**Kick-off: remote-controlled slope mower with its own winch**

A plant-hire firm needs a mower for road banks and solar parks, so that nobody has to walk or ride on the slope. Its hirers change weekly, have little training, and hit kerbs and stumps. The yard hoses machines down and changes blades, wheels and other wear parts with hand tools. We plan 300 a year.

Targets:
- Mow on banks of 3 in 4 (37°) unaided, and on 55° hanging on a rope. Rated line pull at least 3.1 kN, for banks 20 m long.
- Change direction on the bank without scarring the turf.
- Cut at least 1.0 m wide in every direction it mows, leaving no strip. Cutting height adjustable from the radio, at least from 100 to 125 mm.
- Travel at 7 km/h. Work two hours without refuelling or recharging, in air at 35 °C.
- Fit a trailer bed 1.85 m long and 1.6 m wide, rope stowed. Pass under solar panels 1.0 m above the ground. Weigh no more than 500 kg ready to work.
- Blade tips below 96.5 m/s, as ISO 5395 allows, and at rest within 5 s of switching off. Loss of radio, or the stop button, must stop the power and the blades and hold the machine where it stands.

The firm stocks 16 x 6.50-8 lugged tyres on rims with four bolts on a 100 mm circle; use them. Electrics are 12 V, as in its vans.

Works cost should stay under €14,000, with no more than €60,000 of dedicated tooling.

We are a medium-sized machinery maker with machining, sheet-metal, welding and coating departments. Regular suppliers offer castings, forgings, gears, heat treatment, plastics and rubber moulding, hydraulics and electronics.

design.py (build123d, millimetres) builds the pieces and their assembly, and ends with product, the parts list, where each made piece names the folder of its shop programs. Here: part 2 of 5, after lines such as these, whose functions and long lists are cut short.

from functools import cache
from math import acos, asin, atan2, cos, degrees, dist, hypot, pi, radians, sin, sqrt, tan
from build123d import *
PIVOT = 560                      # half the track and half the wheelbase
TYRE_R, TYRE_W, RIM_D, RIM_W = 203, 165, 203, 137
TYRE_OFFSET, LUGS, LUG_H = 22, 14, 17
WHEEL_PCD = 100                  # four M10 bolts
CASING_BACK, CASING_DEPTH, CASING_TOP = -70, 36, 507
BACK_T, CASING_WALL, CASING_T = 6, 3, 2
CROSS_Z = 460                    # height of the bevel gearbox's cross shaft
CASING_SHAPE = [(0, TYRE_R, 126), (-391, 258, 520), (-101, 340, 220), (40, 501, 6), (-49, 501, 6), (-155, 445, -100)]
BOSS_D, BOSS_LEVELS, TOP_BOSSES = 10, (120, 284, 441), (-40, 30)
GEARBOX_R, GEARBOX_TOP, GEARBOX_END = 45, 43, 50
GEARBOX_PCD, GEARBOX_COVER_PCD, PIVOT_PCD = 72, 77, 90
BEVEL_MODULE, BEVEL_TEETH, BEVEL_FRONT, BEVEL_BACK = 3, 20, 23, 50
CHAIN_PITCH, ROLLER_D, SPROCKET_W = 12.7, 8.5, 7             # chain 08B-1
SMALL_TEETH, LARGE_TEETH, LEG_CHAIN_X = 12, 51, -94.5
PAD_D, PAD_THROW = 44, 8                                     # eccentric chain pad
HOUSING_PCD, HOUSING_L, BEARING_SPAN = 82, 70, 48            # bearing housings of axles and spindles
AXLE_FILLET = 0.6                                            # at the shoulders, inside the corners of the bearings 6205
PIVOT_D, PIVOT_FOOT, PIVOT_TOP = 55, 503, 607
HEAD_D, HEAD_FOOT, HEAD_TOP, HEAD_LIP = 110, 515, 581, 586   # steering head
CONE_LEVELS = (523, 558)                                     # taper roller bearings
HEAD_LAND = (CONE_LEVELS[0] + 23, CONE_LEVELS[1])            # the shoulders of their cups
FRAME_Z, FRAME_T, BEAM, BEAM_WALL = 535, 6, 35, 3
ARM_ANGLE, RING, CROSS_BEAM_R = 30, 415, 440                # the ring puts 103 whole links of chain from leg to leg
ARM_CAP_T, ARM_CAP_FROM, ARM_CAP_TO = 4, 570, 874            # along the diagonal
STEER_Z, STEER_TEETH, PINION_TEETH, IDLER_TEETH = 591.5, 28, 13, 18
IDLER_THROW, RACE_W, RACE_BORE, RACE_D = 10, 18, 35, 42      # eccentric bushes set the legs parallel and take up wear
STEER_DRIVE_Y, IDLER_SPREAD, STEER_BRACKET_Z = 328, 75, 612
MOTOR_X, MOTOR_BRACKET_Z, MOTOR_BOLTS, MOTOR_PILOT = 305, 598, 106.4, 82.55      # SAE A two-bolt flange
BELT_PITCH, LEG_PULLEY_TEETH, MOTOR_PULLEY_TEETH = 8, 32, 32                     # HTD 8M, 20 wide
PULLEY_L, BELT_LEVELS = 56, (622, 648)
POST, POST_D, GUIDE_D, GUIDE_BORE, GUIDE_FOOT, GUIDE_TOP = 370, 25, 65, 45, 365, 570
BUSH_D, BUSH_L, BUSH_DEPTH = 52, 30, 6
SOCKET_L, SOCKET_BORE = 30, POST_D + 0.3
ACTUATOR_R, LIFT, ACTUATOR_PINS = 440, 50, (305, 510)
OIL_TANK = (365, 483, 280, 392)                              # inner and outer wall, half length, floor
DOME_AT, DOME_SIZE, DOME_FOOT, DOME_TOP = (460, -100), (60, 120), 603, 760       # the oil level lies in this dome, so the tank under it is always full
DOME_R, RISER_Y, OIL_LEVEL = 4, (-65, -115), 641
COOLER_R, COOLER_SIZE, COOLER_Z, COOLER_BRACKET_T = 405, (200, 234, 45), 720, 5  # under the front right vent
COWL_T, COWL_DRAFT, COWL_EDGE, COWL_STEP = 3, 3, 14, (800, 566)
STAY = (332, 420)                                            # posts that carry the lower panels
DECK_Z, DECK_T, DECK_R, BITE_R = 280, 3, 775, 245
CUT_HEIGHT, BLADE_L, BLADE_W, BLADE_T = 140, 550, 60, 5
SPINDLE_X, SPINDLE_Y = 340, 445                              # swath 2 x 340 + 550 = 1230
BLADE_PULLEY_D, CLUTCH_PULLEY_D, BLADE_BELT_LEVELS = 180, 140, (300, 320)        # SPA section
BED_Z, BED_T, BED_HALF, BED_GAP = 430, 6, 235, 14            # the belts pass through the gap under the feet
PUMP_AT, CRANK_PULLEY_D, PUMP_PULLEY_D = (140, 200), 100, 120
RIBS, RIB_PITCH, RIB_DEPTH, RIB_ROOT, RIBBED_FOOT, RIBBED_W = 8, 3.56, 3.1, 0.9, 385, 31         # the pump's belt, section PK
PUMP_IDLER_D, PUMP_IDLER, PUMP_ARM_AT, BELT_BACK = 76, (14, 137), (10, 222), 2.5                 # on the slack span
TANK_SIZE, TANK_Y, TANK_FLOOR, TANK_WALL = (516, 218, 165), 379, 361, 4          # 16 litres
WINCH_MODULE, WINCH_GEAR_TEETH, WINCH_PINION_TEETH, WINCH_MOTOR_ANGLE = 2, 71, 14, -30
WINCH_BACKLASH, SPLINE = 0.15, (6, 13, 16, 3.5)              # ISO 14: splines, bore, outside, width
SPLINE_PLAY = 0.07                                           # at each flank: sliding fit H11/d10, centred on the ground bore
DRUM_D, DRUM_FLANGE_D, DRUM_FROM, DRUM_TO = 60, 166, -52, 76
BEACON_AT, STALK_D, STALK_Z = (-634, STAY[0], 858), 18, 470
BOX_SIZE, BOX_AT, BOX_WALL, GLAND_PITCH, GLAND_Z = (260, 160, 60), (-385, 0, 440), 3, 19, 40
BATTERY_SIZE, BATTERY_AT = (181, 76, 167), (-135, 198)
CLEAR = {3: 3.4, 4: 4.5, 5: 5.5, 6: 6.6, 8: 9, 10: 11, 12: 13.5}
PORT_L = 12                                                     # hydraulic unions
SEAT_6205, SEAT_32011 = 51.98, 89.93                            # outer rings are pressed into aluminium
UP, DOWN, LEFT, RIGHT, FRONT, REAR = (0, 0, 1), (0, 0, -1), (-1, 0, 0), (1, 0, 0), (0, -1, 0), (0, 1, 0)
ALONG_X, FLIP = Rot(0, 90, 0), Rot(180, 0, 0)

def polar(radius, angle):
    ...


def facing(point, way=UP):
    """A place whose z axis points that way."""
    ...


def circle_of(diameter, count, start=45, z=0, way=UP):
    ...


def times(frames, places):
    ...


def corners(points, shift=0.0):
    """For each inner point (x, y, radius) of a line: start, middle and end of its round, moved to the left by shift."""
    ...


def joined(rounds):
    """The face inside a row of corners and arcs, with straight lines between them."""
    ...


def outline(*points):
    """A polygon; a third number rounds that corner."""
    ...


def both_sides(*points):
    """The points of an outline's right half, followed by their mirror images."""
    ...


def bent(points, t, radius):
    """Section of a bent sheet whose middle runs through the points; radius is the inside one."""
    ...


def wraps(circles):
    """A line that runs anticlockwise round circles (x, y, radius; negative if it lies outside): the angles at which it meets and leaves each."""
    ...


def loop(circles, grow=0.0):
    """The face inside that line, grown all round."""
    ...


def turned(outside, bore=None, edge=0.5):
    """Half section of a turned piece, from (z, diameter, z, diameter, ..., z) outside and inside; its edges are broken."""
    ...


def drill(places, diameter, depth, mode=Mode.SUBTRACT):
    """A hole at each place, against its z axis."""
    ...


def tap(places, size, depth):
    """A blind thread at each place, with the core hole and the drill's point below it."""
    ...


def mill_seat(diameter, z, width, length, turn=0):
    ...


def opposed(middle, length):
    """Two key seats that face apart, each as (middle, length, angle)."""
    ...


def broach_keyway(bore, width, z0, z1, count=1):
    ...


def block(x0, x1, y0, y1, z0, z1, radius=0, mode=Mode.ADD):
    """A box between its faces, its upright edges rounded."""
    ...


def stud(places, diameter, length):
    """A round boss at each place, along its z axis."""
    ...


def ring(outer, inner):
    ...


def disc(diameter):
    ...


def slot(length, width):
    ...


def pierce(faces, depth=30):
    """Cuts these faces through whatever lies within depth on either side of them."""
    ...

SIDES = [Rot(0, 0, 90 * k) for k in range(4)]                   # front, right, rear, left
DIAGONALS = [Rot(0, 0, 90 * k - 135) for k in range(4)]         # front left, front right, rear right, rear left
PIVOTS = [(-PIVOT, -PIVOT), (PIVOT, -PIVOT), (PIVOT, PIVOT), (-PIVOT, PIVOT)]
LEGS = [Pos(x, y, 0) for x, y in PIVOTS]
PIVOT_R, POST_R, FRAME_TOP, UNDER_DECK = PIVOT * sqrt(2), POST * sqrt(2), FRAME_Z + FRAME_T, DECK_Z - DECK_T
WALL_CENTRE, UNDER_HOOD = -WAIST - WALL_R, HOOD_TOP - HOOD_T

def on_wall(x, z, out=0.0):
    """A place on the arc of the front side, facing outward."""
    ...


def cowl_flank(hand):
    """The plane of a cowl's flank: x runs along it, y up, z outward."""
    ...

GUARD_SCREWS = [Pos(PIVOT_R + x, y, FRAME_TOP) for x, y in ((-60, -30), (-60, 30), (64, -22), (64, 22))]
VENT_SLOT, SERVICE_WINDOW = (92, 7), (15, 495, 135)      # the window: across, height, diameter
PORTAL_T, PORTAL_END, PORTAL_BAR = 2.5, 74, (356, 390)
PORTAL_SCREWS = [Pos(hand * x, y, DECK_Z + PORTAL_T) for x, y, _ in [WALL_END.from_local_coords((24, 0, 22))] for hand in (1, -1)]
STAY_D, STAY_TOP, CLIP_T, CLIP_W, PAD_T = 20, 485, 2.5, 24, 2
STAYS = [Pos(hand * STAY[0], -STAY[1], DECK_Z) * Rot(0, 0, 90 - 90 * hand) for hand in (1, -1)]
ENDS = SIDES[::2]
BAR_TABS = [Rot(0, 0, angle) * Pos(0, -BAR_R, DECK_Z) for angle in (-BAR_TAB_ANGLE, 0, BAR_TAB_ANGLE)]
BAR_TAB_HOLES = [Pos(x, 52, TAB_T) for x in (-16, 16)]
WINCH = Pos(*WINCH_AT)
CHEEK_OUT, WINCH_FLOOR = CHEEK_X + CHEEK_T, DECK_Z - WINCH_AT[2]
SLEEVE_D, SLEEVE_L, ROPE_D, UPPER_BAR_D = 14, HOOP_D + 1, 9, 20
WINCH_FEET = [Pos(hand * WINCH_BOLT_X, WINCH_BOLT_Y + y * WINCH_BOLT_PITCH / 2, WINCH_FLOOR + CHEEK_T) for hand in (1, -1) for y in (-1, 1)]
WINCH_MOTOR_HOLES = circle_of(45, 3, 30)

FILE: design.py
def make_rope():
    turns = (DRUM_TO - DRUM_FROM) // ROPE_D
    pitch = (DRUM_TO - DRUM_FROM - 1) / turns
    with BuildPart() as part:
        crown = [[Vector(r, DRUM_FROM + 0.5 + pitch * (i + f)) for r, f in ((78, 0), (79, 0.5), (78, 1))] for i in range(turns)]
        revolve(Plane.XZ * joined([[Vector(DRUM_D / 2, DRUM_FROM + 0.5)], *crown, [Vector(DRUM_D / 2, DRUM_TO - 0.5)]]), Axis.Z)
    return part.part


def gear_outline(module, teeth):
    """Involute spur gear, 20 degrees, with a tooth on +x."""
    pitch = module * teeth / 2
    base, root, tip = pitch * cos(radians(20)), pitch - 1.25 * module, pitch + module

    def half_tooth(r):
        pressure = acos(min(base / r, 1))
        return degrees((pi * module - 2 * WINCH_BACKLASH) / 4 / pitch + tan(radians(20)) - radians(20) - tan(pressure) + pressure)
    start = max(base, root)
    rounds = []
    for k in range(teeth):
        flanks = [[Vector(polar(r, 360 * k / teeth + hand * half_tooth(r))) for r in (start, (start + tip) / 2, tip)] for hand in (-1, 1)]
        feet = [[[Vector(polar(root, 360 * k / teeth + hand * half_tooth(start)))]] if root < base else [] for hand in (-1, 1)]
        rounds += [*feet[0], flanks[0], flanks[1][::-1], *feet[1]]
    return joined(rounds)


GEAR_FROM, GEAR_W, DRUM_FLANGE_T = -80, 18, 4
JOURNAL, GEAR_PINS = CHEEK_OUT - 3, circle_of(45, 4)
PINION_FROM = CHEEK_OUT + GEAR_FROM
DRUM_HOLE = facing((DRUM_D / 2, 0, DRUM_TO - 14), RIGHT)       # the rope is knotted behind it


def make_drum():
    """Journals for bearings 6205"""
    with BuildPart() as part:
        revolve(turned((-JOURNAL - 15, 25, GEAR_FROM + 0.5, 29.97, GEAR_FROM + GEAR_W, DRUM_D, 81, 32, JOURNAL, 25, JOURNAL + 15)), Axis.Z)
        seat = Solid.revolve(Plane.XZ * outline((0, 0), (4, 0), (4, 13), (3.9, 13), (3.9, 13.5), (0, 13.5 + 3.9 * tan(radians(31)))), 360, Axis.Z)
        add([Pos(0, 0, GEAR_FROM + GEAR_W) * pin * seat for pin in GEAR_PINS], mode=Mode.SUBTRACT)
        drill([DRUM_HOLE], ROPE_D + 1, DRUM_D + 2)
    return part.part


def make_drum_flange():
    with BuildPart() as part:
        extrude(ring(DRUM_FLANGE_D, DRUM_D + 0.4), DRUM_FLANGE_T)
    return part.part


def make_winch_gear():
    with BuildPart() as part:
        extrude(gear_outline(WINCH_MODULE, WINCH_GEAR_TEETH), GEAR_W)
        drill([Pos(0, 0, GEAR_W)], 30, GEAR_W + 1)
        drill([Pos(0, 0, GEAR_W) * pin for pin in GEAR_PINS], 8.2, GEAR_W + 1)
    return part.part


def spline(play, wider):
    count, bore, outside, width = SPLINE
    with BuildSketch(mode=Mode.PRIVATE) as sketch:
        Circle((bore - play) / 2)
        with PolarLocations(0, count):
            Rectangle(outside / 2 - 4 * play, width + wider, align=(Align.MIN, Align.CENTER))
    return sketch.sketch


def make_winch_pinion():
    with BuildPart() as part:
        extrude(Rot(0, 0, 180 / WINCH_PINION_TEETH) * gear_outline(WINCH_MODULE, WINCH_PINION_TEETH), GEAR_W)          # an even number of teeth: a gap faces the drum
        extrude(spline(0, SPLINE_PLAY), GEAR_W, mode=Mode.SUBTRACT)
    return part.part


def make_gear_spacer():
    return spacer(38, 25.2, JOURNAL + GEAR_FROM)


def make_winch_motor():
    """Orbital motor of 50 cm3 with a splined shaft; its flange lies on z = 0, and its disc brake is the far end."""
    with BuildPart() as part:
        revolve(turned((-160, 64, -128, 56, -100, 60, -78, 56, -60, 60, 0, 31.5, 3), (-160, 0, -40, 20.4, 3), 1), Axis.Z)
        stud([facing((0, 20, z), REAR) for z in (-114, -90)], 20, 22)
        drill([place * Pos(0, 0, -1) for place in WINCH_MOTOR_HOLES], 6, 13)
    return part.part


def make_winch_motor_shaft():
    with BuildPart() as part:
        revolve(turned((-39.8, 20, PINION_FROM)), Axis.Z)
        extrude(Pos(0, 0, PINION_FROM) * spline(0.04, -SPLINE_PLAY), GEAR_W)
        drill([Pos(0, 0, PINION_FROM + GEAR_W)], 6, 16)
    return part.part


HOOK_D, HOOK_R, HOOK_SPINE, GATE_L = 12, 22, 54, 48


def make_hook():
    """The frame of a carabiner."""
    top = HOOK_R + HOOK_SPINE
    with BuildPart() as part:
        with BuildLine(Plane.XZ):
            ThreePointArc((-HOOK_R, HOOK_R), (0, 0), (HOOK_R, HOOK_R))
            Line((HOOK_R, HOOK_R), (HOOK_R, top))
            ThreePointArc((HOOK_R, top), (0, top + HOOK_R), (-HOOK_R, top))
            Line((-HOOK_R, top), (-HOOK_R, HOOK_R + GATE_L))
        sweep(Pos(-HOOK_R, 0, HOOK_R) * disc(HOOK_D))
    return part.part


def make_hook_gate():
    with BuildPart() as part:
        revolve(turned((0, HOOK_D, 18, HOOK_D + 6, GATE_L), edge=1), Axis.Z)
    return part.part


# Beacon

STALK_R, STALK_INLET, STALK_END = 54, -455, -STAY[1] - 4.6
CAGE_D, CAGE_H, CAGE_T = 96, 46, 2
CAGE_RODS = [Pos(*polar(43, angle), CAGE_T) for angle in (-110, 0, 110)]
BEACON_SCREWS = circle_of(50, 2, 90, 0, DOWN)


def make_stalk():
    x, _, top = BEACON_AT
    with BuildPart() as part:
        with BuildLine(Plane.XZ):
            FilletPolyline((x, top), (x, STALK_Z), (STALK_END, STALK_Z), radius=STALK_R)
        sweep(Pos(x, 0, top) * ring(STALK_D, STALK_D - 6))
        drill([Pos(-STAY[1], 0, STALK_Z + STALK_D)], STAY_D, 2 * STALK_D)
        drill([Pos(STALK_INLET, 0, STALK_Z - STALK_D / 2) * FLIP], 10, STALK_D / 2)
    return part.part


def make_stalk_grommet():
    with BuildPart() as part:
        revolve(turned((-5, 10.4, 0, 14, 2), (-5, 6, 2)), Axis.Z)
    return part.part


def make_cage_floor():
    with BuildPart() as part:
        extrude(ring(CAGE_D, 10), CAGE_T)
        drill(BEACON_SCREWS, CLEAR[4], 4)
    return part.part


def make_cage_roof():
    with BuildPart() as part:
        extrude(disc(CAGE_D), CAGE_T)
    return part.part


def make_cage_rod():
    with BuildPart() as part:
        extrude(disc(4), CAGE_H - 2 * CAGE_T)
    return part.part


def make_beacon():
    with BuildPart() as part:
        revolve(Plane.XZ * outline((0, 0), (37, 0), (37, 8), (35.5, 8), (34, 37, 8), (0, 37)), Axis.Z)
        drill(BEACON_SCREWS, 4, 10)
    return part.part


# Legs, drawn about the steering axis with the floor at z = 0

CASING = Plane(origin=(CASING_BACK, 0, 0), x_dir=FRONT, z_dir=LEFT)       # seen from the cover's side
AXLE = Pos(CASING_BACK, 0, TYRE_R) * ALONG_X
CROSS = Pos(0, 0, CROSS_Z) * ALONG_X
COVER_AT = BACK_T + CASING_DEPTH


def boss_places():
    rim = loop(CASING_SHAPE, BOSS_D / 2).outer_wire()
    outside = sorted((round(v.X, 3), z) for z in BOSS_LEVELS for v in rim.intersect(Axis((0, z, 0), RIGHT)).vertices())
    return outside + [(x, CASING_TOP - CASING_WALL - BOSS_D / 2) for x in TOP_BOSSES]


BOSSES = boss_places()


def casing_plate():
    with BuildSketch() as sketch:
        add(loop(CASING_SHAPE))
        with Locations(*BOSSES[:-len(TOP_BOSSES)]):
            Circle(BOSS_D / 2 + 1.5)
    return sketch.sketch


def make_casing_wall():
    with BuildPart() as part:
        extrude(CASING.offset(BACK_T) * (loop(CASING_SHAPE) - loop(CASING_SHAPE, -CASING_WALL)), CASING_DEPTH)
        pierce([CASING * outline((-8, CASING_TOP - 5), (-7.5, CASING_TOP - 5), (-7.5, CASING_TOP + 5), (-8, CASING_TOP + 5))], 60)
    return part.part


def make_casing_cover():
    with BuildPart() as part:
        extrude(CASING.offset(COVER_AT) * casing_plate(), CASING_T)
        drill([CASING.location * Pos(x, z, COVER_AT + CASING_T) for x, z in BOSSES], CLEAR[5], 4)
    return part.part


def make_casing_boss():
    with BuildPart() as part:
        revolve(turned((0, BOSS_D, CASING_DEPTH)), Axis.Z)
        tap([Pos(0, 0, CASING_DEPTH)], 5, 12)
    return part.part


def make_tyre():
    crown, half, bead = TYRE_R - LUG_H, TYRE_W / 2, RIM_W / 2

    def section(*right):
        return Plane.XZ * outline(*[(r, z, *radius) for z, r, *radius in both_sides(*right)])
    with BuildPart(mode=Mode.PRIVATE) as lug:
        loft([Rot(0, 0, angle) * Pos(0, 0, z) * outline((root, -14), (top, -8), (top, 8), (root, 14))
              for z, angle, root, top in ((-8, 3, 176, TYRE_R - 0.2), (25, -5, 176, TYRE_R - 0.2), (55, -11, 166, TYRE_R - 5), (half - 5, -13.5, 156, TYRE_R - 11))], ruled=True)
    with BuildPart() as part:
        revolve(section((bead, RIM_D / 2), (bead, 116), (half + 2, 146, 45), (half - 8, crown - 9, 10), (25, crown)), Axis.Z)
        lugs = (lug.part, lug.part.mirror(Plane.XY))
        add([Rot(0, 0, 180 / LUGS * k + 5) * lugs[k % 2] for k in range(2 * LUGS)])
        revolve(section((bead - 10, 90), (bead - 10, 118), (half - 8, 146), (half - 22, crown - 20)), Axis.Z, mode=Mode.SUBTRACT)
    return part.part


def make_rim():
    seat, half = RIM_D / 2, RIM_W / 2
    with BuildPart() as part:
        barrel = [(seat + 12, -half), (seat, -half), (seat, -38), (seat - 12, -26), (seat - 12, 26), (seat, 38), (seat, half), (seat + 12, half)]
        inside = [(seat + 12, half + 3), (seat - 3, half + 3, 3), (seat - 3, 39), (seat - 15, 27), (seat - 15, 12), (68, 4), (30.2, 4), (30.2, 0), (69, 0), (seat - 15, 7),
                  (seat - 15, -27), (seat - 3, -39), (seat - 3, -half - 3, 3), (seat + 12, -half - 3)]
        revolve(Plane.XZ * outline(*barrel, *inside), Axis.Z)
        drill(circle_of(WHEEL_PCD, 4, z=4), CLEAR[10], 5)
        stud([facing((seat - 6, 0, 40), (-0.5, 0, 0.87))], 8, 26)
    return part.part


# Inside the legs

LEG_CHAIN = [(0, 0, LARGE_TEETH), (TYRE_R - CROSS_Z, 0, SMALL_TEETH)]          # about the axle
HOUSING_HOLES = circle_of(HOUSING_PCD, 4)
GEARBOX_SCREWS = circle_of(GEARBOX_PCD, 4, 45, CASING_BACK - BACK_T, DOWN)
GEARBOX_COVER_SCREWS = circle_of(GEARBOX_COVER_PCD, 4, 45, GEARBOX_END + 7)
PIVOT_SCREWS = circle_of(PIVOT_PCD, 4, 45, PIVOT_FOOT + 11)
HUB_FROM, HUB_FACE, SHAFT_TOP = BEARING_SPAN + 15, TYRE_OFFSET - CASING_BACK, PIVOT_TOP + PULLEY_L
SPROCKET_FACE = LEG_CHAIN_X - SPROCKET_W / 2
HUB_END = HUB_FACE + 18
AXLE_ENDS = (SPROCKET_FACE - CASING_BACK + 0.5, HUB_END - 0.5)
# A wheel takes 185 N m, and 240 with its side at the relief pressure; at 240 the keys of a leg bear 50 to 130 MPa, all in steel hubs that a bolt clamps as well.
SPROCKET_KEYS, HUB_KEYS = opposed(-14.5, 25), opposed(HUB_FROM + 23, 45)
AXLE_KEYS = opposed(-16, 38) + HUB_KEYS                                         # the sprocket's seats run out at the axle's end, for square-ended keys
BEVEL_KEY = ((BEVEL_FRONT + BEVEL_BACK) / 2, 25)
CROSS_KEYS = opposed(-82, 28) + opposed(-BEVEL_KEY[0], BEVEL_KEY[1])
DRIVE_KEYS = opposed(CROSS_Z + BEVEL_KEY[0], BEVEL_KEY[1]) + [(PIVOT_TOP + PULLEY_L / 2, 50, 0)]
SPROCKET_BEARING = -BEVEL_BACK - 15                                             # outer face of the bearing 6304 that takes the chain's pull
GEARBOX_BORE = (36, SPROCKET_BEARING, 52, -46, 66)
CAP_T = {10: 5, 8: 4}                                                           # shaft caps, by their bolt
STEER_KEYS, PAD_L = opposed(HEAD_TOP + 7, 22), 27


def pitch_radius(teeth):
    return CHAIN_PITCH / 2 / sin(pi / teeth)


def pad_place():
    """The screw of the pad on the chain's front strand. Half a turn moves the pad 16 inward; it is drawn right back, on a chain without sag"""
    large, small = pitch_radius(LARGE_TEETH), pitch_radius(SMALL_TEETH)
    lean = degrees(asin((large - small) / (CROSS_Z - TYRE_R)))
    return AXLE * Pos(LEG_CHAIN[1][0] / 2, 0, -BACK_T) * Rot(0, 0, -lean) * Pos(0, PAD_THROW - (large + small) / 2 - 5.5 - PAD_D / 2) * Rot(0, 0, 90) * FLIP


def spacer(outer, inner, length, edge=0.5):
    with BuildPart() as part:
        revolve(turned((0, outer, length), (0, inner, length), edge), Axis.Z)
    return part.part


def make_shaft_cap():
    """Clamps a hub of bore 25 against its shoulder."""
    return spacer(36, 10.5, CAP_T[10], 0)


def make_small_shaft_cap():
    """Clamps a hub of bore 20."""
    return spacer(30, 8.5, CAP_T[8], 0)


def make_casing_back():
    with BuildPart() as part:
        extrude(CASING * casing_plate(), BACK_T)
        drill([AXLE], 62, 8)
        drill([AXLE * hole for hole in HOUSING_HOLES] + [CROSS * screw for screw in GEARBOX_SCREWS], CLEAR[8], 8)
        drill([CROSS * Pos(0, 0, CASING_BACK)], 50, 8)
        drill([pad_place()], 6, 8)
    return part.part


def make_chain_pad():
    with BuildPart() as part:
        revolve(turned((0, PAD_D, PAD_L)), Axis.Z)
        drill([Pos(PAD_THROW, 0, PAD_L)], CLEAR[6], PAD_L + 1)
    return part.part


def make_bearing_housing():
    """For two bearings 6205 and a ring DIN 472; axles and blade spindles share it."""
    with BuildPart() as part:
        revolve(turned((-4, 61.8, 0, 100, 14, 66, HOUSING_L), (-4, 46, 0, SEAT_6205, HOUSING_L)), Axis.Z)
        extrude(Pos(0, 0, HUB_FROM) * disc(55), 2.15, mode=Mode.SUBTRACT)
        drill([hole * Pos(0, 0, 14) for hole in HOUSING_HOLES], 8, 16)
    return part.part


def bearing_shaft(start, end, keys, radius=0, stock=0):
    """Each key is (middle, length, angle); radius rounds the shoulders' corners, and stock is left on journals and shoulders for grinding."""
    journal = 25 + 2 * stock
    with BuildPart() as part:
        revolve(turned((start, journal, 15 - stock, 31, BEARING_SPAN + stock, journal, end), edge=0.5 + stock), Axis.Z)
        if radius:
            fillet(part.edges().filter_by(GeomType.CIRCLE).group_by(SortBy.RADIUS)[1].sort_by(Axis.Z)[1:3], radius)
        tap([Pos(0, 0, end), Pos(0, 0, start) * FLIP], 10, 26)
        for z, length, turn in keys:
            mill_seat(25, z, 8, length, turn)
    return part.part


def make_axle():
    """Quenched and tempered, then ground: across a slope it bends to and fro with every turn."""
    return bearing_shaft(*AXLE_ENDS, AXLE_KEYS, AXLE_FILLET)


def make_wheel_hub():
    with BuildPart() as part:
        revolve(turned((HUB_FROM, 40, 72, 50, HUB_FACE - 12, 125, HUB_FACE, 60, HUB_END), (HUB_FROM, 25, HUB_END)), Axis.Z)
        broach_keyway(25, 8, HUB_FROM, HUB_END, 2)
        drill(circle_of(WHEEL_PCD, 4, z=HUB_FACE), 10, 13)
    return part.part


def gearbox_outline():
    return joined([[Vector(0, -GEARBOX_R), Vector(GEARBOX_R, 0), Vector(0, GEARBOX_R)], *corners([(0, GEARBOX_R), (-GEARBOX_TOP, GEARBOX_R, 4), (-GEARBOX_TOP, -GEARBOX_R, 4), (0, -GEARBOX_R)])])


def make_gearbox():
    """Along z, about the cross shaft; the pivot stands on its flat side. Seat for a bearing 6304."""
    with BuildPart() as part:
        extrude(Pos(0, 0, CASING_BACK) * gearbox_outline(), GEARBOX_END - CASING_BACK)
        stud([Pos(0, 0, CASING_BACK) * FLIP], 49.8, BACK_T)
        revolve(turned((-80, *GEARBOX_BORE, GEARBOX_END + 5), edge=0), Axis.Z, mode=Mode.SUBTRACT)
        drill([facing((-GEARBOX_TOP, 0, 0), LEFT)], 66, GEARBOX_TOP - 8)
        tap([screw * Pos(0, 0, -BACK_T) for screw in GEARBOX_SCREWS], 8, 17)
        tap([screw * Pos(0, 0, -7) for screw in GEARBOX_COVER_SCREWS], 5, 7)
        tap([CROSS.inverse() * screw * Pos(0, 0, -11) for screw in PIVOT_SCREWS], 8, 16)
    return part.part


def make_gearbox_cover():
    with BuildPart() as part:
        revolve(turned((36, 65.95, GEARBOX_END, 86, GEARBOX_END + 7), (36, 42, GEARBOX_END, 34, GEARBOX_END + 2, 0, GEARBOX_END + 7)), Axis.Z)
        drill(GEARBOX_COVER_SCREWS, CLEAR[5], 7.1)
    return part.part


def make_cross_shaft():
    with BuildPart() as part:
        revolve(turned((SPROCKET_FACE + 0.5, 20, -BEVEL_FRONT, 26, GEARBOX_END - 12, 20, GEARBOX_END - 0.5)), Axis.Z)
        tap([Pos(0, 0, SPROCKET_FACE + 0.5) * FLIP], 8, 21)
        for z, length, turn in CROSS_KEYS:
            mill_seat(20, z, 6, length, turn)
    return part.part


def make_drive_shaft():
    with BuildPart() as part:
        revolve(turned((CROSS_Z + BEVEL_FRONT - 3, 26, CROSS_Z + BEVEL_FRONT, 20, SHAFT_TOP - 0.5)), Axis.Z)
        tap([Pos(0, 0, SHAFT_TOP - 0.5)], 8, 21)
        for z, length, turn in DRIVE_KEYS:
            mill_seat(20, z, 6, length, turn)
    return part.part


def make_shaft_sleeve():
    return spacer(26, 20.2, PIVOT_TOP - CROSS_Z - BEVEL_BACK - 24)


def make_pivot():
    """Journal for two bearings 32011, thread M55 x 2 for a ring nut, seats for two bearings 6004."""
    seat = CROSS_Z + BEVEL_BACK + 12
    with BuildPart() as part:
        revolve(turned((PIVOT_FOOT - 4, 65.95, PIVOT_FOOT, 110, PIVOT_FOOT + 11, 65, CONE_LEVELS[0], PIVOT_D, PIVOT_TOP), (PIVOT_FOOT - 4, 42, seat, 36, PIVOT_TOP - 12, 42, PIVOT_TOP)), Axis.Z)
        with Locations(*PIVOT_SCREWS):
            CounterSinkHole(CLEAR[8] / 2, 9, 12, 90)
        for z, length, turn in STEER_KEYS:
            mill_seat(PIVOT_D, z, 8, length, turn)
    return part.part


def make_bevel_gear():
    """Straight mitre gear about its apex; the flanks are drawn flat"""
    pitch, module = BEVEL_MODULE * BEVEL_TEETH / 2, BEVEL_MODULE

    def tooth(scale):
        profile = [(-1.5 * module, 2.2), (-0.4 * module, 2.2), (0.3 * module, 1.75), (module, 0.8)]
        side = [(pitch + h / sqrt(2), w, pitch - h / sqrt(2)) for h, w in profile]
        return Face(Wire.make_polygon([Vector(point) * scale for point in side + [(x, -w, z) for x, w, z in side[::-1]]]))
    root = 1.25 * module / sqrt(2)
    with BuildPart() as part:
        revolve(Plane.XZ * outline((10, BEVEL_FRONT), (BEVEL_FRONT * (pitch - root) / (pitch + root), BEVEL_FRONT), (pitch - root + 0.2, pitch + root + 0.2), (22, 38), (20, 38), (20, 44), (16, 44), (16, BEVEL_BACK), (10, BEVEL_BACK)), Axis.Z)
        one = Solid.make_loft([tooth(scale).outer_wire() for scale in (0.72, 1)], ruled=True)
        add([Rot(0, 0, 360 / BEVEL_TEETH * (k + 0.25)) * one for k in range(BEVEL_TEETH)])
        broach_keyway(20, 6, BEVEL_FRONT - 1, BEVEL_BACK, 2)
    return part.part


def sprocket(teeth, hub, bore, key, keys=1):
    """Chain wheel 08B-1 with its teeth on z = 0 and a gap on +x; hub runs on from them as (diameter, z, ...)."""
    radius, rounds = pitch_radius(teeth), []
    for k in range(teeth):
        turn = 360 * k / teeth
        seat = [Vector(polar(radius, turn)) + Vector(polar(ROLLER_D / 2 + 0.03, turn + angle)) for angle in (235, 180, 125)]
        rounds += [seat, *[[Vector(polar(radius + 3, turn + 360 / teeth * f))] for f in (0.47, 0.53)]]
    with BuildPart() as part:
        extrude(joined(rounds), SPROCKET_W)
        if hub:
            revolve(turned((SPROCKET_W, *hub), edge=0), Axis.Z)
        drill([Pos(0, 0, 60)], bore, 70)
        if key:
            broach_keyway(bore, key, -1, 60, keys)
    return part.part


def make_large_sprocket():
    return sprocket(LARGE_TEETH, (56, 22, 40, CASING_BACK - SPROCKET_FACE), 25, 8, 2)


def make_small_sprocket():
    return sprocket(SMALL_TEETH, (33, SPROCKET_BEARING - SPROCKET_FACE), 20, 6, 2)


def chain(wheels):
    """Roller chain 08B-1 round sprockets (x, y, teeth; negative if outside the loop); its plates are drawn as two bands"""
    circles = [(x, y, pitch_radius(abs(teeth)) * (1 if teeth > 0 else -1)) for x, y, teeth in wheels]
    rollers, ends = [], []
    for (x, y, radius), (_, _, teeth), span in zip(circles, wheels, wraps(circles)):
        step, (meet, leave) = 360 / abs(teeth), [angle + 180 * (teeth < 0) for angle in span]
        seats = [k * step for k in range(-60 * 3, 60 * 3) if min(meet, leave) <= k * step <= max(meet, leave)][::1 if teeth > 0 else -1]
        rollers += [Vector(x, y) + Vector(polar(abs(radius), angle)) for angle in seats]
        ends.append([(Vector(x, y) + Vector(polar(abs(radius), edge)), CHAIN_PITCH * (1 - abs(seat - edge) / step)) for edge, seat in ((meet, seats[0]), (leave, seats[-1]))])
    for (_, (a, first)), ((b, last), _) in zip(ends, ends[1:] + ends[:1]):
        way, free = (b - a).normalized(), (b - a).length - first - last
        count = int(free / CHAIN_PITCH + 0.25)
        rollers += [a + way * (first + CHAIN_PITCH * i + (free - count * CHAIN_PITCH) * (2 * i > count)) for i in range(count + 1)]
    band = loop(circles, 5.5) - loop(circles, -5.5)
    with BuildPart() as part:
        for z in (-6.7, 3.7):
            extrude(Pos(0, 0, z) * band, 3, clean=False)
        extrude([Pos(roller.X, roller.Y, -3.7) * disc(ROLLER_D) for roller in rollers], 7.4, clean=False)
    return part.part


def make_leg_chain():
    return chain(LEG_CHAIN)


# Frame

BEAM_Z = FRAME_TOP + BEAM / 2
BEAM_OFFSET = (HEAD_D + BEAM) / 2                                  # the arms' beams touch the steering heads
KNEE = PIVOT - (PIVOT + BEAM_OFFSET / cos(radians(ARM_ANGLE)) - RING) / tan(radians(ARM_ANGLE))       # where they meet the ring
ARM_L = (PIVOT - BEAM_OFFSET * sin(radians(ARM_ANGLE)) - KNEE) / cos(radians(ARM_ANGLE)) + 5
SPLAY = 45 - ARM_ANGLE
CROSS_BEAM_HALF = HEAD_D / 2 / cos(radians(SPLAY)) + (PIVOT_R - CROSS_BEAM_R) * tan(radians(SPLAY))
ARM_BEAMS = [Rot(0, turn, 0) * Pos(KNEE, -RING, 0) * Rot(0, 0, -ARM_ANGLE) for turn in (0, 180)]
IDLERS = [(0, -RING), (RING, 0), (IDLER_SPREAD, RING), (-IDLER_SPREAD, RING), (-RING, 0)]
BOSS_HOLES = [x + IDLER_THROW for x in (-IDLER_SPREAD, 0, IDLER_SPREAD)]
BUSH_PINS = circle_of(24, 2, 90, RACE_W + 4)
STEER_CHAIN = [(*PIVOTS[0], STEER_TEETH), (*IDLERS[0], -IDLER_TEETH), (*PIVOTS[1], STEER_TEETH), (*IDLERS[1], -IDLER_TEETH), (*PIVOTS[2], STEER_TEETH),
               (*IDLERS[2], IDLER_TEETH), (0, STEER_DRIVE_Y, -PINION_TEETH), (*IDLERS[3], IDLER_TEETH), (*PIVOTS[3], STEER_TEETH), (*IDLERS[4], -IDLER_TEETH)]
MOTORS = [Pos(hand * MOTOR_X, 0, MOTOR_BRACKET_Z - FRAME_T) for hand in (-1, 1)]
MOTOR_BOLT_PLACES = [Pos(0, hand * MOTOR_BOLTS / 2, FRAME_T) for hand in (1, -1)]
MOTOR_PORTS, BRAKE_PORT = [facing((x, -50, -77), FRONT) for x in (-16, 16)], facing((0, -50, -160), FRONT)
BRIDGE_LEG, BRIDGE_FOOT, BRIDGE_HALF, BRIDGE_FLOAT = 88, 142, 52, (7, 4)         # a motor's bridge floats so far each way in x and in y
BRIDGES = times(ENDS, [Pos(MOTOR_X, 0, 0)])
BRIDGE_BOLTS = [Pos(x, y, FRAME_TOP + FRAME_T) for x in (-33, 33) for y in (-124, 124)]
STEER_MOTOR = Pos(0, STEER_DRIVE_Y, STEER_BRACKET_Z)
STEER_BOLTS = [Pos(hand * 58, 0, 10) for hand in (1, -1)]
SENSOR = Pos(100 - PIVOT, PIVOT - 53, CASING_TOP + 4)             # the edge of the casing's top passes under it as the wheels come fore and aft
OIL_WALL, NECK_L, GAUGE_HOLE = 3, 32, 30.5
FILLER, GAUGE = Pos(*DOME_AT, DOME_TOP - FRAME_T), facing((DOME_AT[0] + DOME_SIZE[0] / 2 + 3, DOME_AT[1], OIL_LEVEL), LEFT)
DRAIN = facing((OIL_TANK[1] + 3, SERVICE_WINDOW[0], OIL_TANK[3] + 22), LEFT)
RISERS = [Pos(DOME_AT[0], y, FRAME_Z) for y in RISER_Y]
COOLER = DIAGONALS[1] * Pos(COOLER_R, 0, COOLER_Z)
COOLER_INLET, COOLER_OUTLET = facing((-78, COOLER_SIZE[1] / 2, COOLER_SIZE[2] / 2), REAR), facing((78, COOLER_SIZE[1] / 2 - 11, 0), DOWN)
COOLER_SCREWS = [facing((x, hand * (COOLER_SIZE[1] / 2 + COOLER_BRACKET_T), COOLER_SIZE[2] / 2), (0, hand, 0)) for hand in (1, -1) for x in (-25, 40)]
PINION_L, MOTOR_KEY_L, PINION_KEY_L = 34, 50, 28
SPIGOTS = [facing((OIL_TANK[0], 95, OIL_TANK[3] + 25), LEFT), Pos(*tuple((COOLER * COOLER_OUTLET).position)[:2], FRAME_TOP),
           facing((OIL_TANK[0], 240, OIL_TANK[3] + 25), LEFT)]                   # suction, return from the cooler, return from the valve block
BELT_SPAN = hypot(PIVOT - MOTOR_X, PIVOT)

def make_frame_plate():
    flank = [tuple(cowl_flank(1).from_local_coords((-s, FRAME_T, -COWL_T - 0.3)))[:2] for s in (168, 0)]
    arm = [tuple(Vector(r, t).rotate(Axis.Z, -45))[:2] for r, t in [(872, 36), (830, 68), *flank]]
    margin = BEAM / 2 + 6
    knee = KNEE - margin * tan(radians(ARM_ANGLE / 2))

    def side(extra):
        """The edge of a side from the tip of one arm to the tip of the next; extra covers the oil tank."""
        along = [(x, -RING - margin - (x - knee) * tan(radians(ARM_ANGLE))) for x in (knee + extra / tan(radians(ARM_ANGLE)), 345)]
        half = [(*along[0], 20), (*along[1], 10), *[(-y, -x, 4) for x, y in arm[::-1]]]
        return [(-x, y, r) for x, y, r in half[::-1]] + half
    points = [(*tuple(Vector(x, y).rotate(Axis.Z, 90 * k))[:2], r) for k in range(4) for x, y, r in side((OIL_TANK[1] + 5 - RING - margin) * (k == 1))]
    opening = both_sides((250, -335, 5), (255, -328, 5), (255, -68, 6), (361, -68, 12), (361, 68, 12), (255, 68, 6), (255, 330, 10), (227, 358, 10), (110, 358, 15), (110, 275, 10))
    with BuildPart() as part:
        extrude(Pos(0, 0, FRAME_Z) * outline(*points), FRAME_T)
        pierce([Pos(0, 0, FRAME_Z) * outline(*opening)])
        drill([leg * Pos(0, 0, FRAME_TOP) for leg in LEGS], HEAD_D + 0.4, 8)
        drill([place * Pos(POST_R, 0, FRAME_TOP) for place in DIAGONALS], GUIDE_D + 0.4, 8)
        drill([place * screw for place in DIAGONALS for screw in GUARD_SCREWS], CLEAR[6], 8)
        drill([riser * Pos(0, 0, FRAME_T) for riser in RISERS], 30.4, 8)
        drill(SPIGOTS[1:2], 16.3, 8)
        pierce([bolt * Rot(0, 0, 90) * slot(CLEAR[8] + 2 * BRIDGE_FLOAT[1], CLEAR[8]) for bolt in times(BRIDGES, BRIDGE_BOLTS)], 14)
        drill([SENSOR * Pos(0, 0, 35)], 12, 15)
    return part.part


def beam(start, end, start_mitre, end_mitre, holes=(), hole=6):
    """Square tube along x; a mitre moves its end along x by y x tan(mitre)."""
    half = BEAM / 2 + 1
    with BuildPart() as part:
        with BuildSketch(Plane.YZ.offset(start - BEAM)):
            RectangleRounded(BEAM, BEAM, BEAM_WALL + 1)
            RectangleRounded(BEAM - 2 * BEAM_WALL, BEAM - 2 * BEAM_WALL, 1, mode=Mode.SUBTRACT)
        extrude(amount=end - start + 2 * BEAM)
        plan = [(x + y * tan(radians(mitre)), y) for x, mitre, y in ((start, start_mitre, -half), (end, end_mitre, -half), (end, end_mitre, half), (start, start_mitre, half))]
        extrude(outline(*plan), half, both=True, mode=Mode.INTERSECT)
        if holes:
            drill([Pos(x, 0, BEAM / 2) for x in holes], hole, BEAM + 1)
    return part.part


def make_arm_beam():
    return beam(0, ARM_L, -ARM_ANGLE / 2, 0)


def make_ring_beam():
    return beam(-KNEE, KNEE, -ARM_ANGLE / 2, ARM_ANGLE / 2, BOSS_HOLES, 20)


def make_cross_beam():
    return beam(-CROSS_BEAM_HALF, CROSS_BEAM_HALF, -SPLAY, SPLAY, (0,))


def make_steering_head():
    """Seats for two bearings 32011 and a shaft seal at each end; they are bored once the frame is welded."""
    with BuildPart() as part:
        revolve(turned((HEAD_FOOT, HEAD_D, HEAD_TOP, 98, HEAD_LIP), (HEAD_FOOT, SEAT_32011, HEAD_LAND[0], 82, HEAD_LAND[1], SEAT_32011, HEAD_LIP), 1), Axis.Z)
    return part.part


def make_arm_cap():
    """Closes an arm's two beams to a box and holds the top of the steering head, so that a leg's moment doesn't bend the frame plate."""
    def over_beam(r):
        return BEAM_OFFSET / cos(radians(SPLAY)) + (PIVOT_R - r) * tan(radians(SPLAY))
    top, knee = FRAME_TOP + BEAM + ARM_CAP_T, PIVOT_R + 20
    with BuildPart() as part:
        extrude(Pos(0, 0, top) * Rot(0, 0, -90) * outline(*both_sides((over_beam(ARM_CAP_FROM), ARM_CAP_FROM, 8), (over_beam(knee), knee, 20), (38, ARM_CAP_TO, 10))), -ARM_CAP_T)
        drill([Pos(PIVOT_R, 0, top)], HEAD_D + 0.4, ARM_CAP_T + 1)
        drill([screw * Pos(0, 0, top - FRAME_TOP) for screw in GUARD_SCREWS], 12, ARM_CAP_T + 1)
        drill([DIAGONALS[3].inverse() * SENSOR * Pos(0, 0, top - SENSOR.position.Z)], 32, ARM_CAP_T + 1)
    return part.part


def make_gusset():
    start, end = POST_R + GUIDE_D / 2, PIVOT_R - HEAD_D / 2
    with BuildPart() as part:
        extrude(Plane.XZ * outline((start, 440), (start + 22, 440, 8), (642, HEAD_FOOT + 2, 20), (end, HEAD_FOOT + 2), (end, FRAME_Z), (start, FRAME_Z)), FRAME_T / 2, both=True)
    return part.part


def make_guide_tube():
    """A bush lies at each end, behind a ring DIN 472; the seats are bored once the frame is welded."""
    length, seat = GUIDE_TOP - GUIDE_FOOT, BUSH_DEPTH + BUSH_L
    with BuildPart() as part:
        revolve(turned((0, GUIDE_D, length), (0, BUSH_D, seat, GUIDE_BORE, length - seat, BUSH_D, length)), Axis.Z)
        extrude([Pos(0, 0, z) * disc(55) for z in (BUSH_DEPTH - 2.15, length - BUSH_DEPTH)], 2.15, mode=Mode.SUBTRACT)
    return part.part


def make_guide_bush():
    return spacer(BUSH_D - 0.1, POST_D + 0.5, BUSH_L)


def make_idler_boss():
    top = STEER_Z - RACE_W / 2 - FRAME_TOP
    with BuildPart() as part:
        revolve(turned((4, 19.8, BEAM, 60, top)), Axis.Z)
        tap([Pos(0, 0, top)], 10, 22)
    return part.part


def make_idler_bush():
    """Turned with a pin spanner, it lengthens or shortens the chain's way between two legs by 8: more than half a link, so that any toe can be set."""
    with BuildPart() as part:
        revolve(turned((0.5, RACE_BORE, RACE_W, RACE_D + 3, RACE_W + 4)), Axis.Z)
        drill([Pos(IDLER_THROW, 0, RACE_W + 4)], 10.2, RACE_W + 5)
        drill(BUSH_PINS, 4, RACE_W + 5)
    return part.part


def make_motor_bridge():
    """Its slots cross those of the frame plate: levered inward, it finds the place where both belts are equally tight."""
    low, high = FRAME_TOP + FRAME_T / 2, MOTOR_BRACKET_Z - FRAME_T / 2
    section = bent([(-BRIDGE_FOOT, low), (-BRIDGE_LEG, low), (-BRIDGE_LEG, high), (BRIDGE_LEG, high), (BRIDGE_LEG, low), (BRIDGE_FOOT, low)], FRAME_T, 9)
    with BuildPart() as part:
        extrude(Plane.YZ * section, BRIDGE_HALF, both=True)
        drill([Pos(0, 0, MOTOR_BRACKET_Z)], MOTOR_PILOT + 0.3, FRAME_T + 1)
        pierce([Pos(0, 0, MOTOR_BRACKET_Z - FRAME_T) * bolt * disc(CLEAR[12]) for bolt in MOTOR_BOLT_PLACES], 8)
        pierce([bolt * slot(CLEAR[8] + 2 * BRIDGE_FLOAT[0], CLEAR[8]) for bolt in BRIDGE_BOLTS], 8)
    return part.part


def make_steering_bridge():
    """Stands on the frame plate; its slots tension the chain, and the toes of its legs take the chain's pull into the ring beam."""
    high, toe = STEER_BRACKET_Z - FRAME_T / 2, RING - BEAM / 2 - STEER_DRIVE_Y
    with BuildPart() as part:
        extrude(Plane.YZ.offset(-50) * bent([(-BRIDGE_LEG, FRAME_TOP), (-BRIDGE_LEG, high), (BRIDGE_LEG, high), (BRIDGE_LEG, FRAME_TOP)], FRAME_T, 9), 94)
        for y in (-BRIDGE_LEG, BRIDGE_LEG):
            block(0, toe, y - FRAME_T / 2, y + FRAME_T / 2, FRAME_TOP, FRAME_TOP + BEAM - 1)
        pierce([Pos(0, y, STEER_BRACKET_Z) * slot(width + 8, width) for y, width in ((0, 63.5), *[(bolt.position.X, CLEAR[10]) for bolt in STEER_BOLTS])], 8)
    return part.part


def lug(height):
    with BuildPart() as part:
        extrude(Plane.XZ * outline((-24, 0), (24, 0), (11.5, height + 12, 11), (-11.5, height + 12, 11)), 5, both=True)
        drill([facing((0, 5, height), REAR)], 10.1, 12)
    return part.part


def make_frame_lug():
    return lug(FRAME_Z - ACTUATOR_PINS[1])


def make_deck_lug():
    return lug(ACTUATOR_PINS[0] - DECK_Z)


def make_oil_trough():
    """With its wall, its ends and the frame plate as the lid it holds 8.8 litres."""
    inner, outer, half, floor = OIL_TANK
    with BuildPart() as part:
        extrude(Plane.XZ * bent([(inner + OIL_WALL / 2, FRAME_Z), (inner + OIL_WALL / 2, floor + OIL_WALL / 2), (outer, floor + OIL_WALL / 2)], OIL_WALL, 4), half, both=True)
        drill(SPIGOTS[::2], 16.3, 5)
    return part.part


def make_oil_tank_wall():
    _, outer, half, floor = OIL_TANK
    with BuildPart() as part:
        block(outer - OIL_WALL, outer, -half, half, floor + OIL_WALL, FRAME_Z)
        drill([DRAIN * FLIP], 30.4, 8)
    return part.part


def make_oil_tank_end():
    inner, outer, _, floor = OIL_TANK
    with BuildPart() as part:
        extrude(Plane.XZ * outline((inner, FRAME_Z), (inner, floor, 7), (outer, floor), (outer, FRAME_Z)), OIL_WALL)
    return part.part


def make_oil_spigot():
    with BuildPart() as part:
        revolve(turned((-OIL_WALL, 16, 0, 22, 5, 16, 25), (-OIL_WALL, 11, 25)), Axis.Z)
    return part.part


def make_oil_riser():
    """Two carry the dome, so that the tank vents as it is filled. Their lower mouths stay under oil on 55 degrees, and no air gets back into the tank."""
    length = DOME_FOOT - FRAME_Z
    with BuildPart() as part:
        revolve(turned((0, 30, FRAME_T, 35, length, 30, length + OIL_WALL), (0, 24, length + OIL_WALL)), Axis.Z)
    return part.part


def make_oil_dome():
    """Holds 0.9 litres: 0.2 at the sight glass, and 0.55 more when the oil is 70 K warmer. The air that is left keeps the breather dry on 55 degrees."""
    with BuildPart() as part:
        with BuildSketch(Plane.XY.offset(DOME_FOOT + OIL_WALL)):
            RectangleRounded(*DOME_SIZE, DOME_R)
            RectangleRounded(*[size - 2 * OIL_WALL for size in DOME_SIZE], DOME_R - OIL_WALL, mode=Mode.SUBTRACT)
        extrude(amount=DOME_TOP - DOME_FOOT - 2 * OIL_WALL)
        drill([facing((DOME_SIZE[0] / 2, 0, OIL_LEVEL), RIGHT)], GAUGE_HOLE, OIL_WALL + 1)
    return part.part


def dome_end(holes):
    with BuildPart() as part:
        with BuildSketch():
            RectangleRounded(*DOME_SIZE, DOME_R)
        extrude(amount=OIL_WALL)
        drill([Pos(0, y - DOME_AT[1], OIL_WALL) for y in holes], 30.4, OIL_WALL + 1)
    return part.part


def make_dome_floor():
    return dome_end(RISER_Y)


def make_dome_lid():
    return dome_end(DOME_AT[1:])


def make_cooler_bracket():
    side, low = COOLER_SIZE[1] / 2 + COOLER_BRACKET_T / 2, FRAME_TOP + BEAM + COOLER_BRACKET_T / 2 - COOLER_Z
    with BuildPart() as part:
        extrude(Plane.YZ.offset(-40) * bent([(-side, COOLER_SIZE[2] - 5), (-side, low), (side, low), (side, COOLER_SIZE[2] - 5)], COOLER_BRACKET_T, 8), 95)
        drill(COOLER_SCREWS, CLEAR[6], COOLER_BRACKET_T + 1)
        drill([Pos(CROSS_BEAM_R - COOLER_R, 0, low + COOLER_BRACKET_T / 2)], 10, COOLER_BRACKET_T + 1)
    return part.part


def make_oil_cooler():
    """The core lies on z = 0; the fan under it draws air in through the hood's vent."""
    length, width, height = COOLER_SIZE
    with BuildPart() as part:
        block(-length / 2, length / 2, -width / 2, width / 2, 0, height, 3)
        extrude([Pos(x, 0, height) * outline((-3, -90), (3, -90), (3, 90), (-3, 90)) for x in range(-84, 85, 14)], -3, mode=Mode.SUBTRACT)
        revolve(turned((-52, 76, -30, 176, 0), edge=3), Axis.Z)
        stud([COOLER_INLET, COOLER_OUTLET], 18, PORT_L)
        drill([screw * Pos(0, 0, -COOLER_BRACKET_T - 1) for screw in COOLER_SCREWS], 6, 12)
    return part.part


def make_oil_neck():
    with BuildPart() as part:
        revolve(turned((0, 30, FRAME_T, 35, NECK_L), (0, 24, NECK_L)), Axis.Z)
    return part.part


def make_oil_cap():
    with BuildPart() as part:
        revolve(turned((-16, 24, 0, 44, 12), edge=1.5), Axis.Z)
    return part.part


def make_sight_glass():
    with BuildPart() as part:
        revolve(turned((-12, 24, 0, 36, 6), edge=1), Axis.Z)
    return part.part


def make_drain_plug():
    with BuildPart() as part:
        revolve(turned((-14, 24, 0, 32, 5), edge=1), Axis.Z)
        extrude(Pos(0, 0, 5) * hexagon(12), -8, mode=Mode.SUBTRACT)
    return part.part


def make_steering_sprocket():
    return sprocket(STEER_TEETH, (70, STEER_Z + SPROCKET_W / 2 - HEAD_TOP), PIVOT_D, 8, 2)


def make_steering_pinion():
    return sprocket(PINION_TEETH, (36, PINION_L), 25, 8)


def make_idler_sprocket():
    return sprocket(IDLER_TEETH, None, RACE_D + 0.4, None)


def make_idler_race():
    return spacer(RACE_D, RACE_BORE + 0.2, RACE_W)


def make_steering_chain():
    return chain(STEER_CHAIN)


def tooth_radius(teeth):
    return teeth * BELT_PITCH / 2 / pi - 0.7


def toothed_pulley(teeth, start, end, hub, bore, key):
    radius = tooth_radius(teeth)
    grooves = [[Vector(polar(r, 360 / teeth * (k + f))) for r, f in ((radius, -0.33), (radius - 3.2, 0), (radius, 0.33))] for k in range(teeth)]
    with BuildPart() as part:
        revolve(turned((0, hub, 2, 44, PULLEY_L - 2, hub, PULLEY_L), edge=0), Axis.Z)
        extrude(Pos(0, 0, start) * joined(grooves), end - start)
        stud([Pos(0, 0, start - 1.5), Pos(0, 0, end)], 2 * radius + 9, 1.5)
        drill([Pos(0, 0, PULLEY_L)], bore, PULLEY_L + 1)
        broach_keyway(bore, key, 0, PULLEY_L)
    return part.part


def make_leg_pulley():
    return toothed_pulley(LEG_PULLEY_TEETH, 4, 26, 30, 20, 6)


def make_motor_pulley():
    return toothed_pulley(MOTOR_PULLEY_TEETH, 4, PULLEY_L - 4, 38, 25, 8)


def make_travel_belt():
    circles = [(0, 0, tooth_radius(LEG_PULLEY_TEETH)), (BELT_SPAN, 0, tooth_radius(MOTOR_PULLEY_TEETH))]
    with BuildPart() as part:
        extrude(loop(circles, 2.6) - loop(circles), 10, both=True)
    return part.part


def make_travel_motor():
    """Orbital motor of 50 cm3; its SAE A flange lies on z = 0, and its disc brake is the wide end."""
    with BuildPart() as part:
        revolve(turned((-186, 104, -138, 88, -122, 92, -108, 88, -98, 92, -50, 70, -14, MOTOR_PILOT, FRAME_T), (-186, 0, -60, 30.4, FRAME_T), 1), Axis.Z)
        extrude(loop([(0, -MOTOR_BOLTS / 2, 12), (1, 0, 47), (0, MOTOR_BOLTS / 2, 12), (-1, 0, 47)]) - disc(40), -14)
        block(-32, 32, -50, -25, -94, -60, 4)
        stud(MOTOR_PORTS, 22, PORT_L)
        stud([BRAKE_PORT], 12, PORT_L)
        drill(MOTOR_BOLT_PLACES, CLEAR[12], 22)
    return part.part


def make_travel_motor_shaft():
    foot = PIVOT_TOP - MOTOR_BRACKET_Z + FRAME_T
    with BuildPart() as part:
        revolve(turned((-59.8, 30, foot, 25, foot + PULLEY_L - 0.5)), Axis.Z)
        mill_seat(25, foot + PULLEY_L / 2, 8, MOTOR_KEY_L)
        drill([Pos(0, 0, foot + PULLEY_L - 0.5)], 10, 27)
    return part.part


def make_steering_motor():
    """Worm gear motor with its driver in the end cap; its flange lies on z = 0."""
    with BuildPart() as part:
        block(-72, 72, -44, 44, 0, 10, 14)
        stud([FLIP], 63, 4)
        stud([Pos(0, 0, 10)], 92, 78)
        block(-44, 44, 10, 88, 18, 88, 8)
        stud([facing((-44, 54, 53), LEFT)], 80, 140)
        block(-222, -184, 12, 96, 12, 94, 8)
        drill([Pos(0, 0, -4) * FLIP], 30.4, 70)
        drill(STEER_BOLTS, CLEAR[10], 11)
    return part.part


def make_steering_motor_shaft():
    foot = STEER_Z + SPROCKET_W / 2 - PINION_L - STEER_BRACKET_Z
    with BuildPart() as part:
        revolve(turned((foot + 0.5, 25, foot + PINION_L, 30, 65.8)), Axis.Z)
        mill_seat(25, foot + PINION_L / 2, 8, PINION_KEY_L)
        drill([Pos(0, 0, foot + 0.5) * FLIP], 10, 27)
    return part.part


def make_sensor():
    with BuildPart() as part:
        revolve(turned((0, 12, 45, 8, 50)), Axis.Z)
    return part.part


def clevis(z0, z1, pin):
    block(-12, 12, -14, 14, z0, z1, 3)
    block(-13, 13, -5.2, 5.2, pin - 14, pin + 14, mode=Mode.SUBTRACT)
    drill([facing((0, 14, pin), REAR)], 10.1, 30)


def make_actuator():
    top = ACTUATOR_PINS[1]
    with BuildPart() as part:
        revolve(turned((372, 40, 440, 46, top - 18), (372, 20.4, 380, 30.4, 388 + LIFT, 0, top - 18), 1), Axis.Z)
        stud([Pos(0, -40, 410)], 40, 64)
        extrude(Pos(0, -20, 470) * Rot(0, 0, 90) * slot(82, 42), top - 20 - 470)
        clevis(top - 18, top + 13, top)
    return part.part


def make_actuator_rod():
    foot = ACTUATOR_PINS[0]
    with BuildPart() as part:
        revolve(turned((foot + 22, 20, 380 + LIFT, 30, 388 + LIFT)), Axis.Z)
        clevis(foot - 13, foot + 22, foot)
    return part.part


# On the deck

SPINDLES = [(0, -SPINDLE_Y), (SPINDLE_X, 0), (0, SPINDLE_Y), (-SPINDLE_X, 0)]
SPINDLE_PLACES = [Pos(x, y, UNDER_DECK) * FLIP for x, y in SPINDLES]          # z runs down from the deck's underside
BLADE_Z, PULLEY_HUB, PULLEY_SPACER = UNDER_DECK - CUT_HEIGHT - BLADE_T, 38, 14
SPINDLE_TOP, SPINDLE_KEYS, SPINDLE_KEY_L = -PULLEY_SPACER - PULLEY_HUB, (-33, 90), 22
PULLEY_HOLES = circle_of(104, 6, 0, 18)
BLADE_PINS = [Pos(x, 0, 0) for x in (-28, 28)]
IDLER_D, BLADE_IDLER = 125, (157, 19)                                       # on the slack span; it wraps the belt 140 degrees round the clutch
TENSIONER_H, IDLER_DROP = 2 * (sum(BLADE_BELT_LEVELS) / 2 - DECK_Z), (BLADE_BELT_LEVELS[1] - BLADE_BELT_LEVELS[0]) / 2
TENSIONERS = [end * Pos(*BLADE_IDLER, DECK_Z + TENSIONER_H / 2) * Rot(0, turn, 0) for end, turn in zip(ENDS, (0, 180))]          # turned over for the upper belt
TENSIONER_EARS = [Pos(28, 122), Pos(-28, 200)]
TENSIONER_BOLTS = [Pos(ear.position.X, ear.position.Y, DECK_Z + TENSIONER_H) for ear in times(TENSIONERS, TENSIONER_EARS)]
BELT_COVER, BELT_COVER_Z, BELT_COVER_T = [(-120, -268), (-120, -556), (58, -556), (278, -268)], 345, 1.5
BELT_COVER_BOLTS = [Pos(*tuple(Vector(a) + (Vector(b) - Vector(a)) * f + (Vector(b) - Vector(a)).normalized().cross(Vector(UP)) * 18)[:2], DECK_Z + BELT_COVER_T)
                    for a, b in (BELT_COVER[:2], BELT_COVER[2:]) for f in (0.25, 0.75)]
BED_BOLTS = [Pos(hand * 254, y, DECK_Z + BED_GAP + BED_T) for hand in (1, -1) for y in (-134, 147)]
GROMMET, BED_SLOTS = (56, 32), [(153, 356), (-140, 360)]
HOSE_Y, HOSE_Z = 222, 356
HANGERS = [Pos(200, 0, 0), Pos(-60, 0, 0), Pos(-100, 0, 0) * SIDES[2]]
ENGINE_BOLTS = circle_of(254, 4, 45, BED_Z - BED_T, DOWN)
PUMP = Pos(*PUMP_AT, BED_Z)
PUMP_FLANGE = Rot(0, 0, degrees(atan2(PUMP_AT[1], PUMP_AT[0])))
PUMP_BELT_Z, PUMP_KEY, PUMP_ARM_PEG = RIBBED_FOOT + RIBBED_W / 2, (-27.5, 32), Pos(PUMP_ARM_AT[0] - 20, PUMP_ARM_AT[1], BED_Z)
PUMP_BOLTS = [PUMP_FLANGE * Pos(0, hand * 53, -BED_T) * FLIP for hand in (1, -1)]
PUMP_PORTS = [(-25, 45), (5, 45), (38, 80), (-25, 92)]                       # A, B, suction, case drain
SERVO = Plane(origin=(-50, 10, 65), x_dir=REAR, z_dir=LEFT).location
SERVO_SCREWS = [Pos(0, hand * 38, 6) for hand in (1, -1)]
TORQUE_TAB, TORQUE_TAB_T, TORQUE_TAB_W, CLUTCH_TOP = (-105, 0), 4, 18, 386
TORQUE_PLAY = 1                                                              # all round the tab, so that the coil floats on its bearing
TORQUE_BOLTS = [Pos(x, 0, BED_Z) for x in (-165, -190)]
CRANK_KEY, CRANK_THREAD = 6.35, (11.11, 1.27)                                # 1/4 inch; 7/16-20 UNF
EXHAUST_Y, EXHAUST_PORTS = -320, [(hand * 150, 495) for hand in (1, -1)]
EXHAUST_BOLTS = [facing((x + dx, EXHAUST_Y - 8, z), FRONT) for x, z in EXHAUST_PORTS for dx in (-31, 31)]
CARBURETTOR_Y, SOLENOID = -285, (-196, 10)
THROTTLE = Plane(origin=(0, CARBURETTOR_Y, BED_Z + 140), x_dir=RIGHT, z_dir=FRONT).location
SILENCER_STAY_T, SILENCER_STAY_W, SILENCER_STAY_L = 2, 30, 117
SILENCER_STAYS = [on_wall(hand * 215, sum(PORTAL_BAR) / 2, 0.2) for hand in (1, -1)]
SILENCER_LUGS = [stay * Pos(0, SILENCER_STAY_L, SILENCER_STAY_T) for stay in SILENCER_STAYS]
VALVE = Pos(335, 165, DECK_Z)
VALVE_SCREWS = [Pos(x, 0, -DECK_T) * FLIP for x in (-40, 40)]
VALVE_PORTS = {"pump": [facing((-46, y, 90)) for y in (10, 39)], "winch": [facing((x, -50, 76), FRONT) for x in (-47, -25)],
               "left": [facing((-60, y, 73), LEFT) for y in (-26, 2)], "right": [facing((x, -50, 72), FRONT) for x in (-3, 19)],
               "tank": [facing((-17, -30, 90))]}
BRAKE_LINES = [facing((-60, -12, 80), LEFT), facing((8, -50, 85), FRONT)]
TRAY_T, TRAY_Y, STRAP_T, STRAP_W = 3, 435, 1.5, 30
TRAY_BOLTS = [Pos(hand * (TANK_SIZE[0] / 2 + 19), TRAY_Y + y, DECK_Z + TRAY_T) for hand in (1, -1) for y in (-30, 30)]
STRAP_SCREWS = [facing((hand * (TANK_SIZE[0] / 2 + STRAP_T), TRAY_Y, 332), (hand, 0, 0)) for hand in (1, -1)]
FUEL_NECK, FUEL_OUTLET = Pos(218, 304, 775), facing((-10, TANK_Y - TANK_SIZE[1] / 2, 455), FRONT)          # the neck ends under the rear right vent
FUEL_VENT, FILLER_HOLE, VENT_HOLE, FILLER_THREAD = Pos(-200, 312, TANK_FLOOR + TANK_SIZE[2]), 40, 20, (48, 3)
STRAINER = facing((FUEL_NECK.position.X, 410, TANK_FLOOR + TANK_WALL + 12), FRONT)
BATTERY_TRAY_T = 2
BATTERY = Pos(*BATTERY_AT, BED_Z + BATTERY_TRAY_T)
BATTERY_SCREWS = [Pos(0, hand * (BATTERY_SIZE[1] / 2 + 14), 2) for hand in (1, -1)]
BOX = Plane(origin=BOX_AT, x_dir=FRONT, z_dir=LEFT).location
BOX_CORNERS = [Pos(a * (BOX_SIZE[0] / 2 - 8), b * (BOX_SIZE[1] / 2 - 8)) for a in (1, -1) for b in (1, -1)]
BOARD_HOLES = [(x, y) for x in (-80, 0, 80) for y in (-66, 66)]
GLANDS = [facing((hand * BOX_SIZE[0] / 2, GLAND_PITCH * row, GLAND_Z), (hand, 0, 0)) for hand in (1, -1) for row in range(3, -4, -1)]
STAND_T = 5
STAND_BOLTS = [Pos(BOX_AT[0] - 20, y, DECK_Z + STAND_T) for y in (-150, 150)]
FUSE_BOX, CONTACTOR, RECEIVER = [Plane(origin=(BOX_AT[0] + STAND_T, y, z), x_dir=UP, z_dir=RIGHT).location for y, z in ((152, 472), (152, 385), (-152, 450))]
UNIT_SCREWS = [Pos(x, 0, 3) for x in (-33, 33)]


def deck_holes():
    """Diameter and places of the round holes in the deck's top."""
    return [(62, SPINDLE_PLACES), (CLEAR[12], [place * Pos(POST_R, 0, 0) for place in DIAGONALS]),
            (CLEAR[10], BED_BOLTS + [side * stay for side in SIDES for stay in STAYS]),
            (CLEAR[8], [spindle * hole for spindle in SPINDLE_PLACES for hole in HOUSING_HOLES] + [WINCH * foot for foot in WINCH_FEET]
             + [VALVE * screw for screw in VALVE_SCREWS] + PORTAL_SCREWS + TRAY_BOLTS + STAND_BOLTS + TENSIONER_BOLTS),
            (CLEAR[6], [end * tab * hole for end in ENDS for tab in BAR_TABS for hole in BAR_TAB_HOLES] + BELT_COVER_BOLTS)]


def make_post_socket():
    """Bored once the deck is welded, to the same centres as the frame's guide tubes."""
    return spacer(40, SOCKET_BORE, SOCKET_L)


def make_guide_post():
    with BuildPart() as part:
        revolve(turned((0, POST_D, UNDER_HOOD - DECK_Z), edge=0), Axis.Z)
        tap([FLIP], 12, 26)
        tap([Pos(0, 0, UNDER_HOOD - DECK_Z)], 10, 20)
    return part.part


def make_spindle():
    return bearing_shaft(SPINDLE_TOP + 0.5, BLADE_Z - 0.5, [(z, SPINDLE_KEY_L, 0) for z in SPINDLE_KEYS])


def make_blade_carrier():
    """Its rim keeps grass from winding into the bearing; two pins drive the blade."""
    with BuildPart() as part:
        revolve(turned((HUB_FROM, 40, HOUSING_L + 2, 70, HOUSING_L + 6, 44, BLADE_Z - 12, 70, BLADE_Z), (HUB_FROM, 25, BLADE_Z), 0.5), Axis.Z)
        broach_keyway(25, 8, HUB_FROM, BLADE_Z)
        drill([pin * Pos(0, 0, BLADE_Z) for pin in BLADE_PINS], 8, 13)
    return part.part
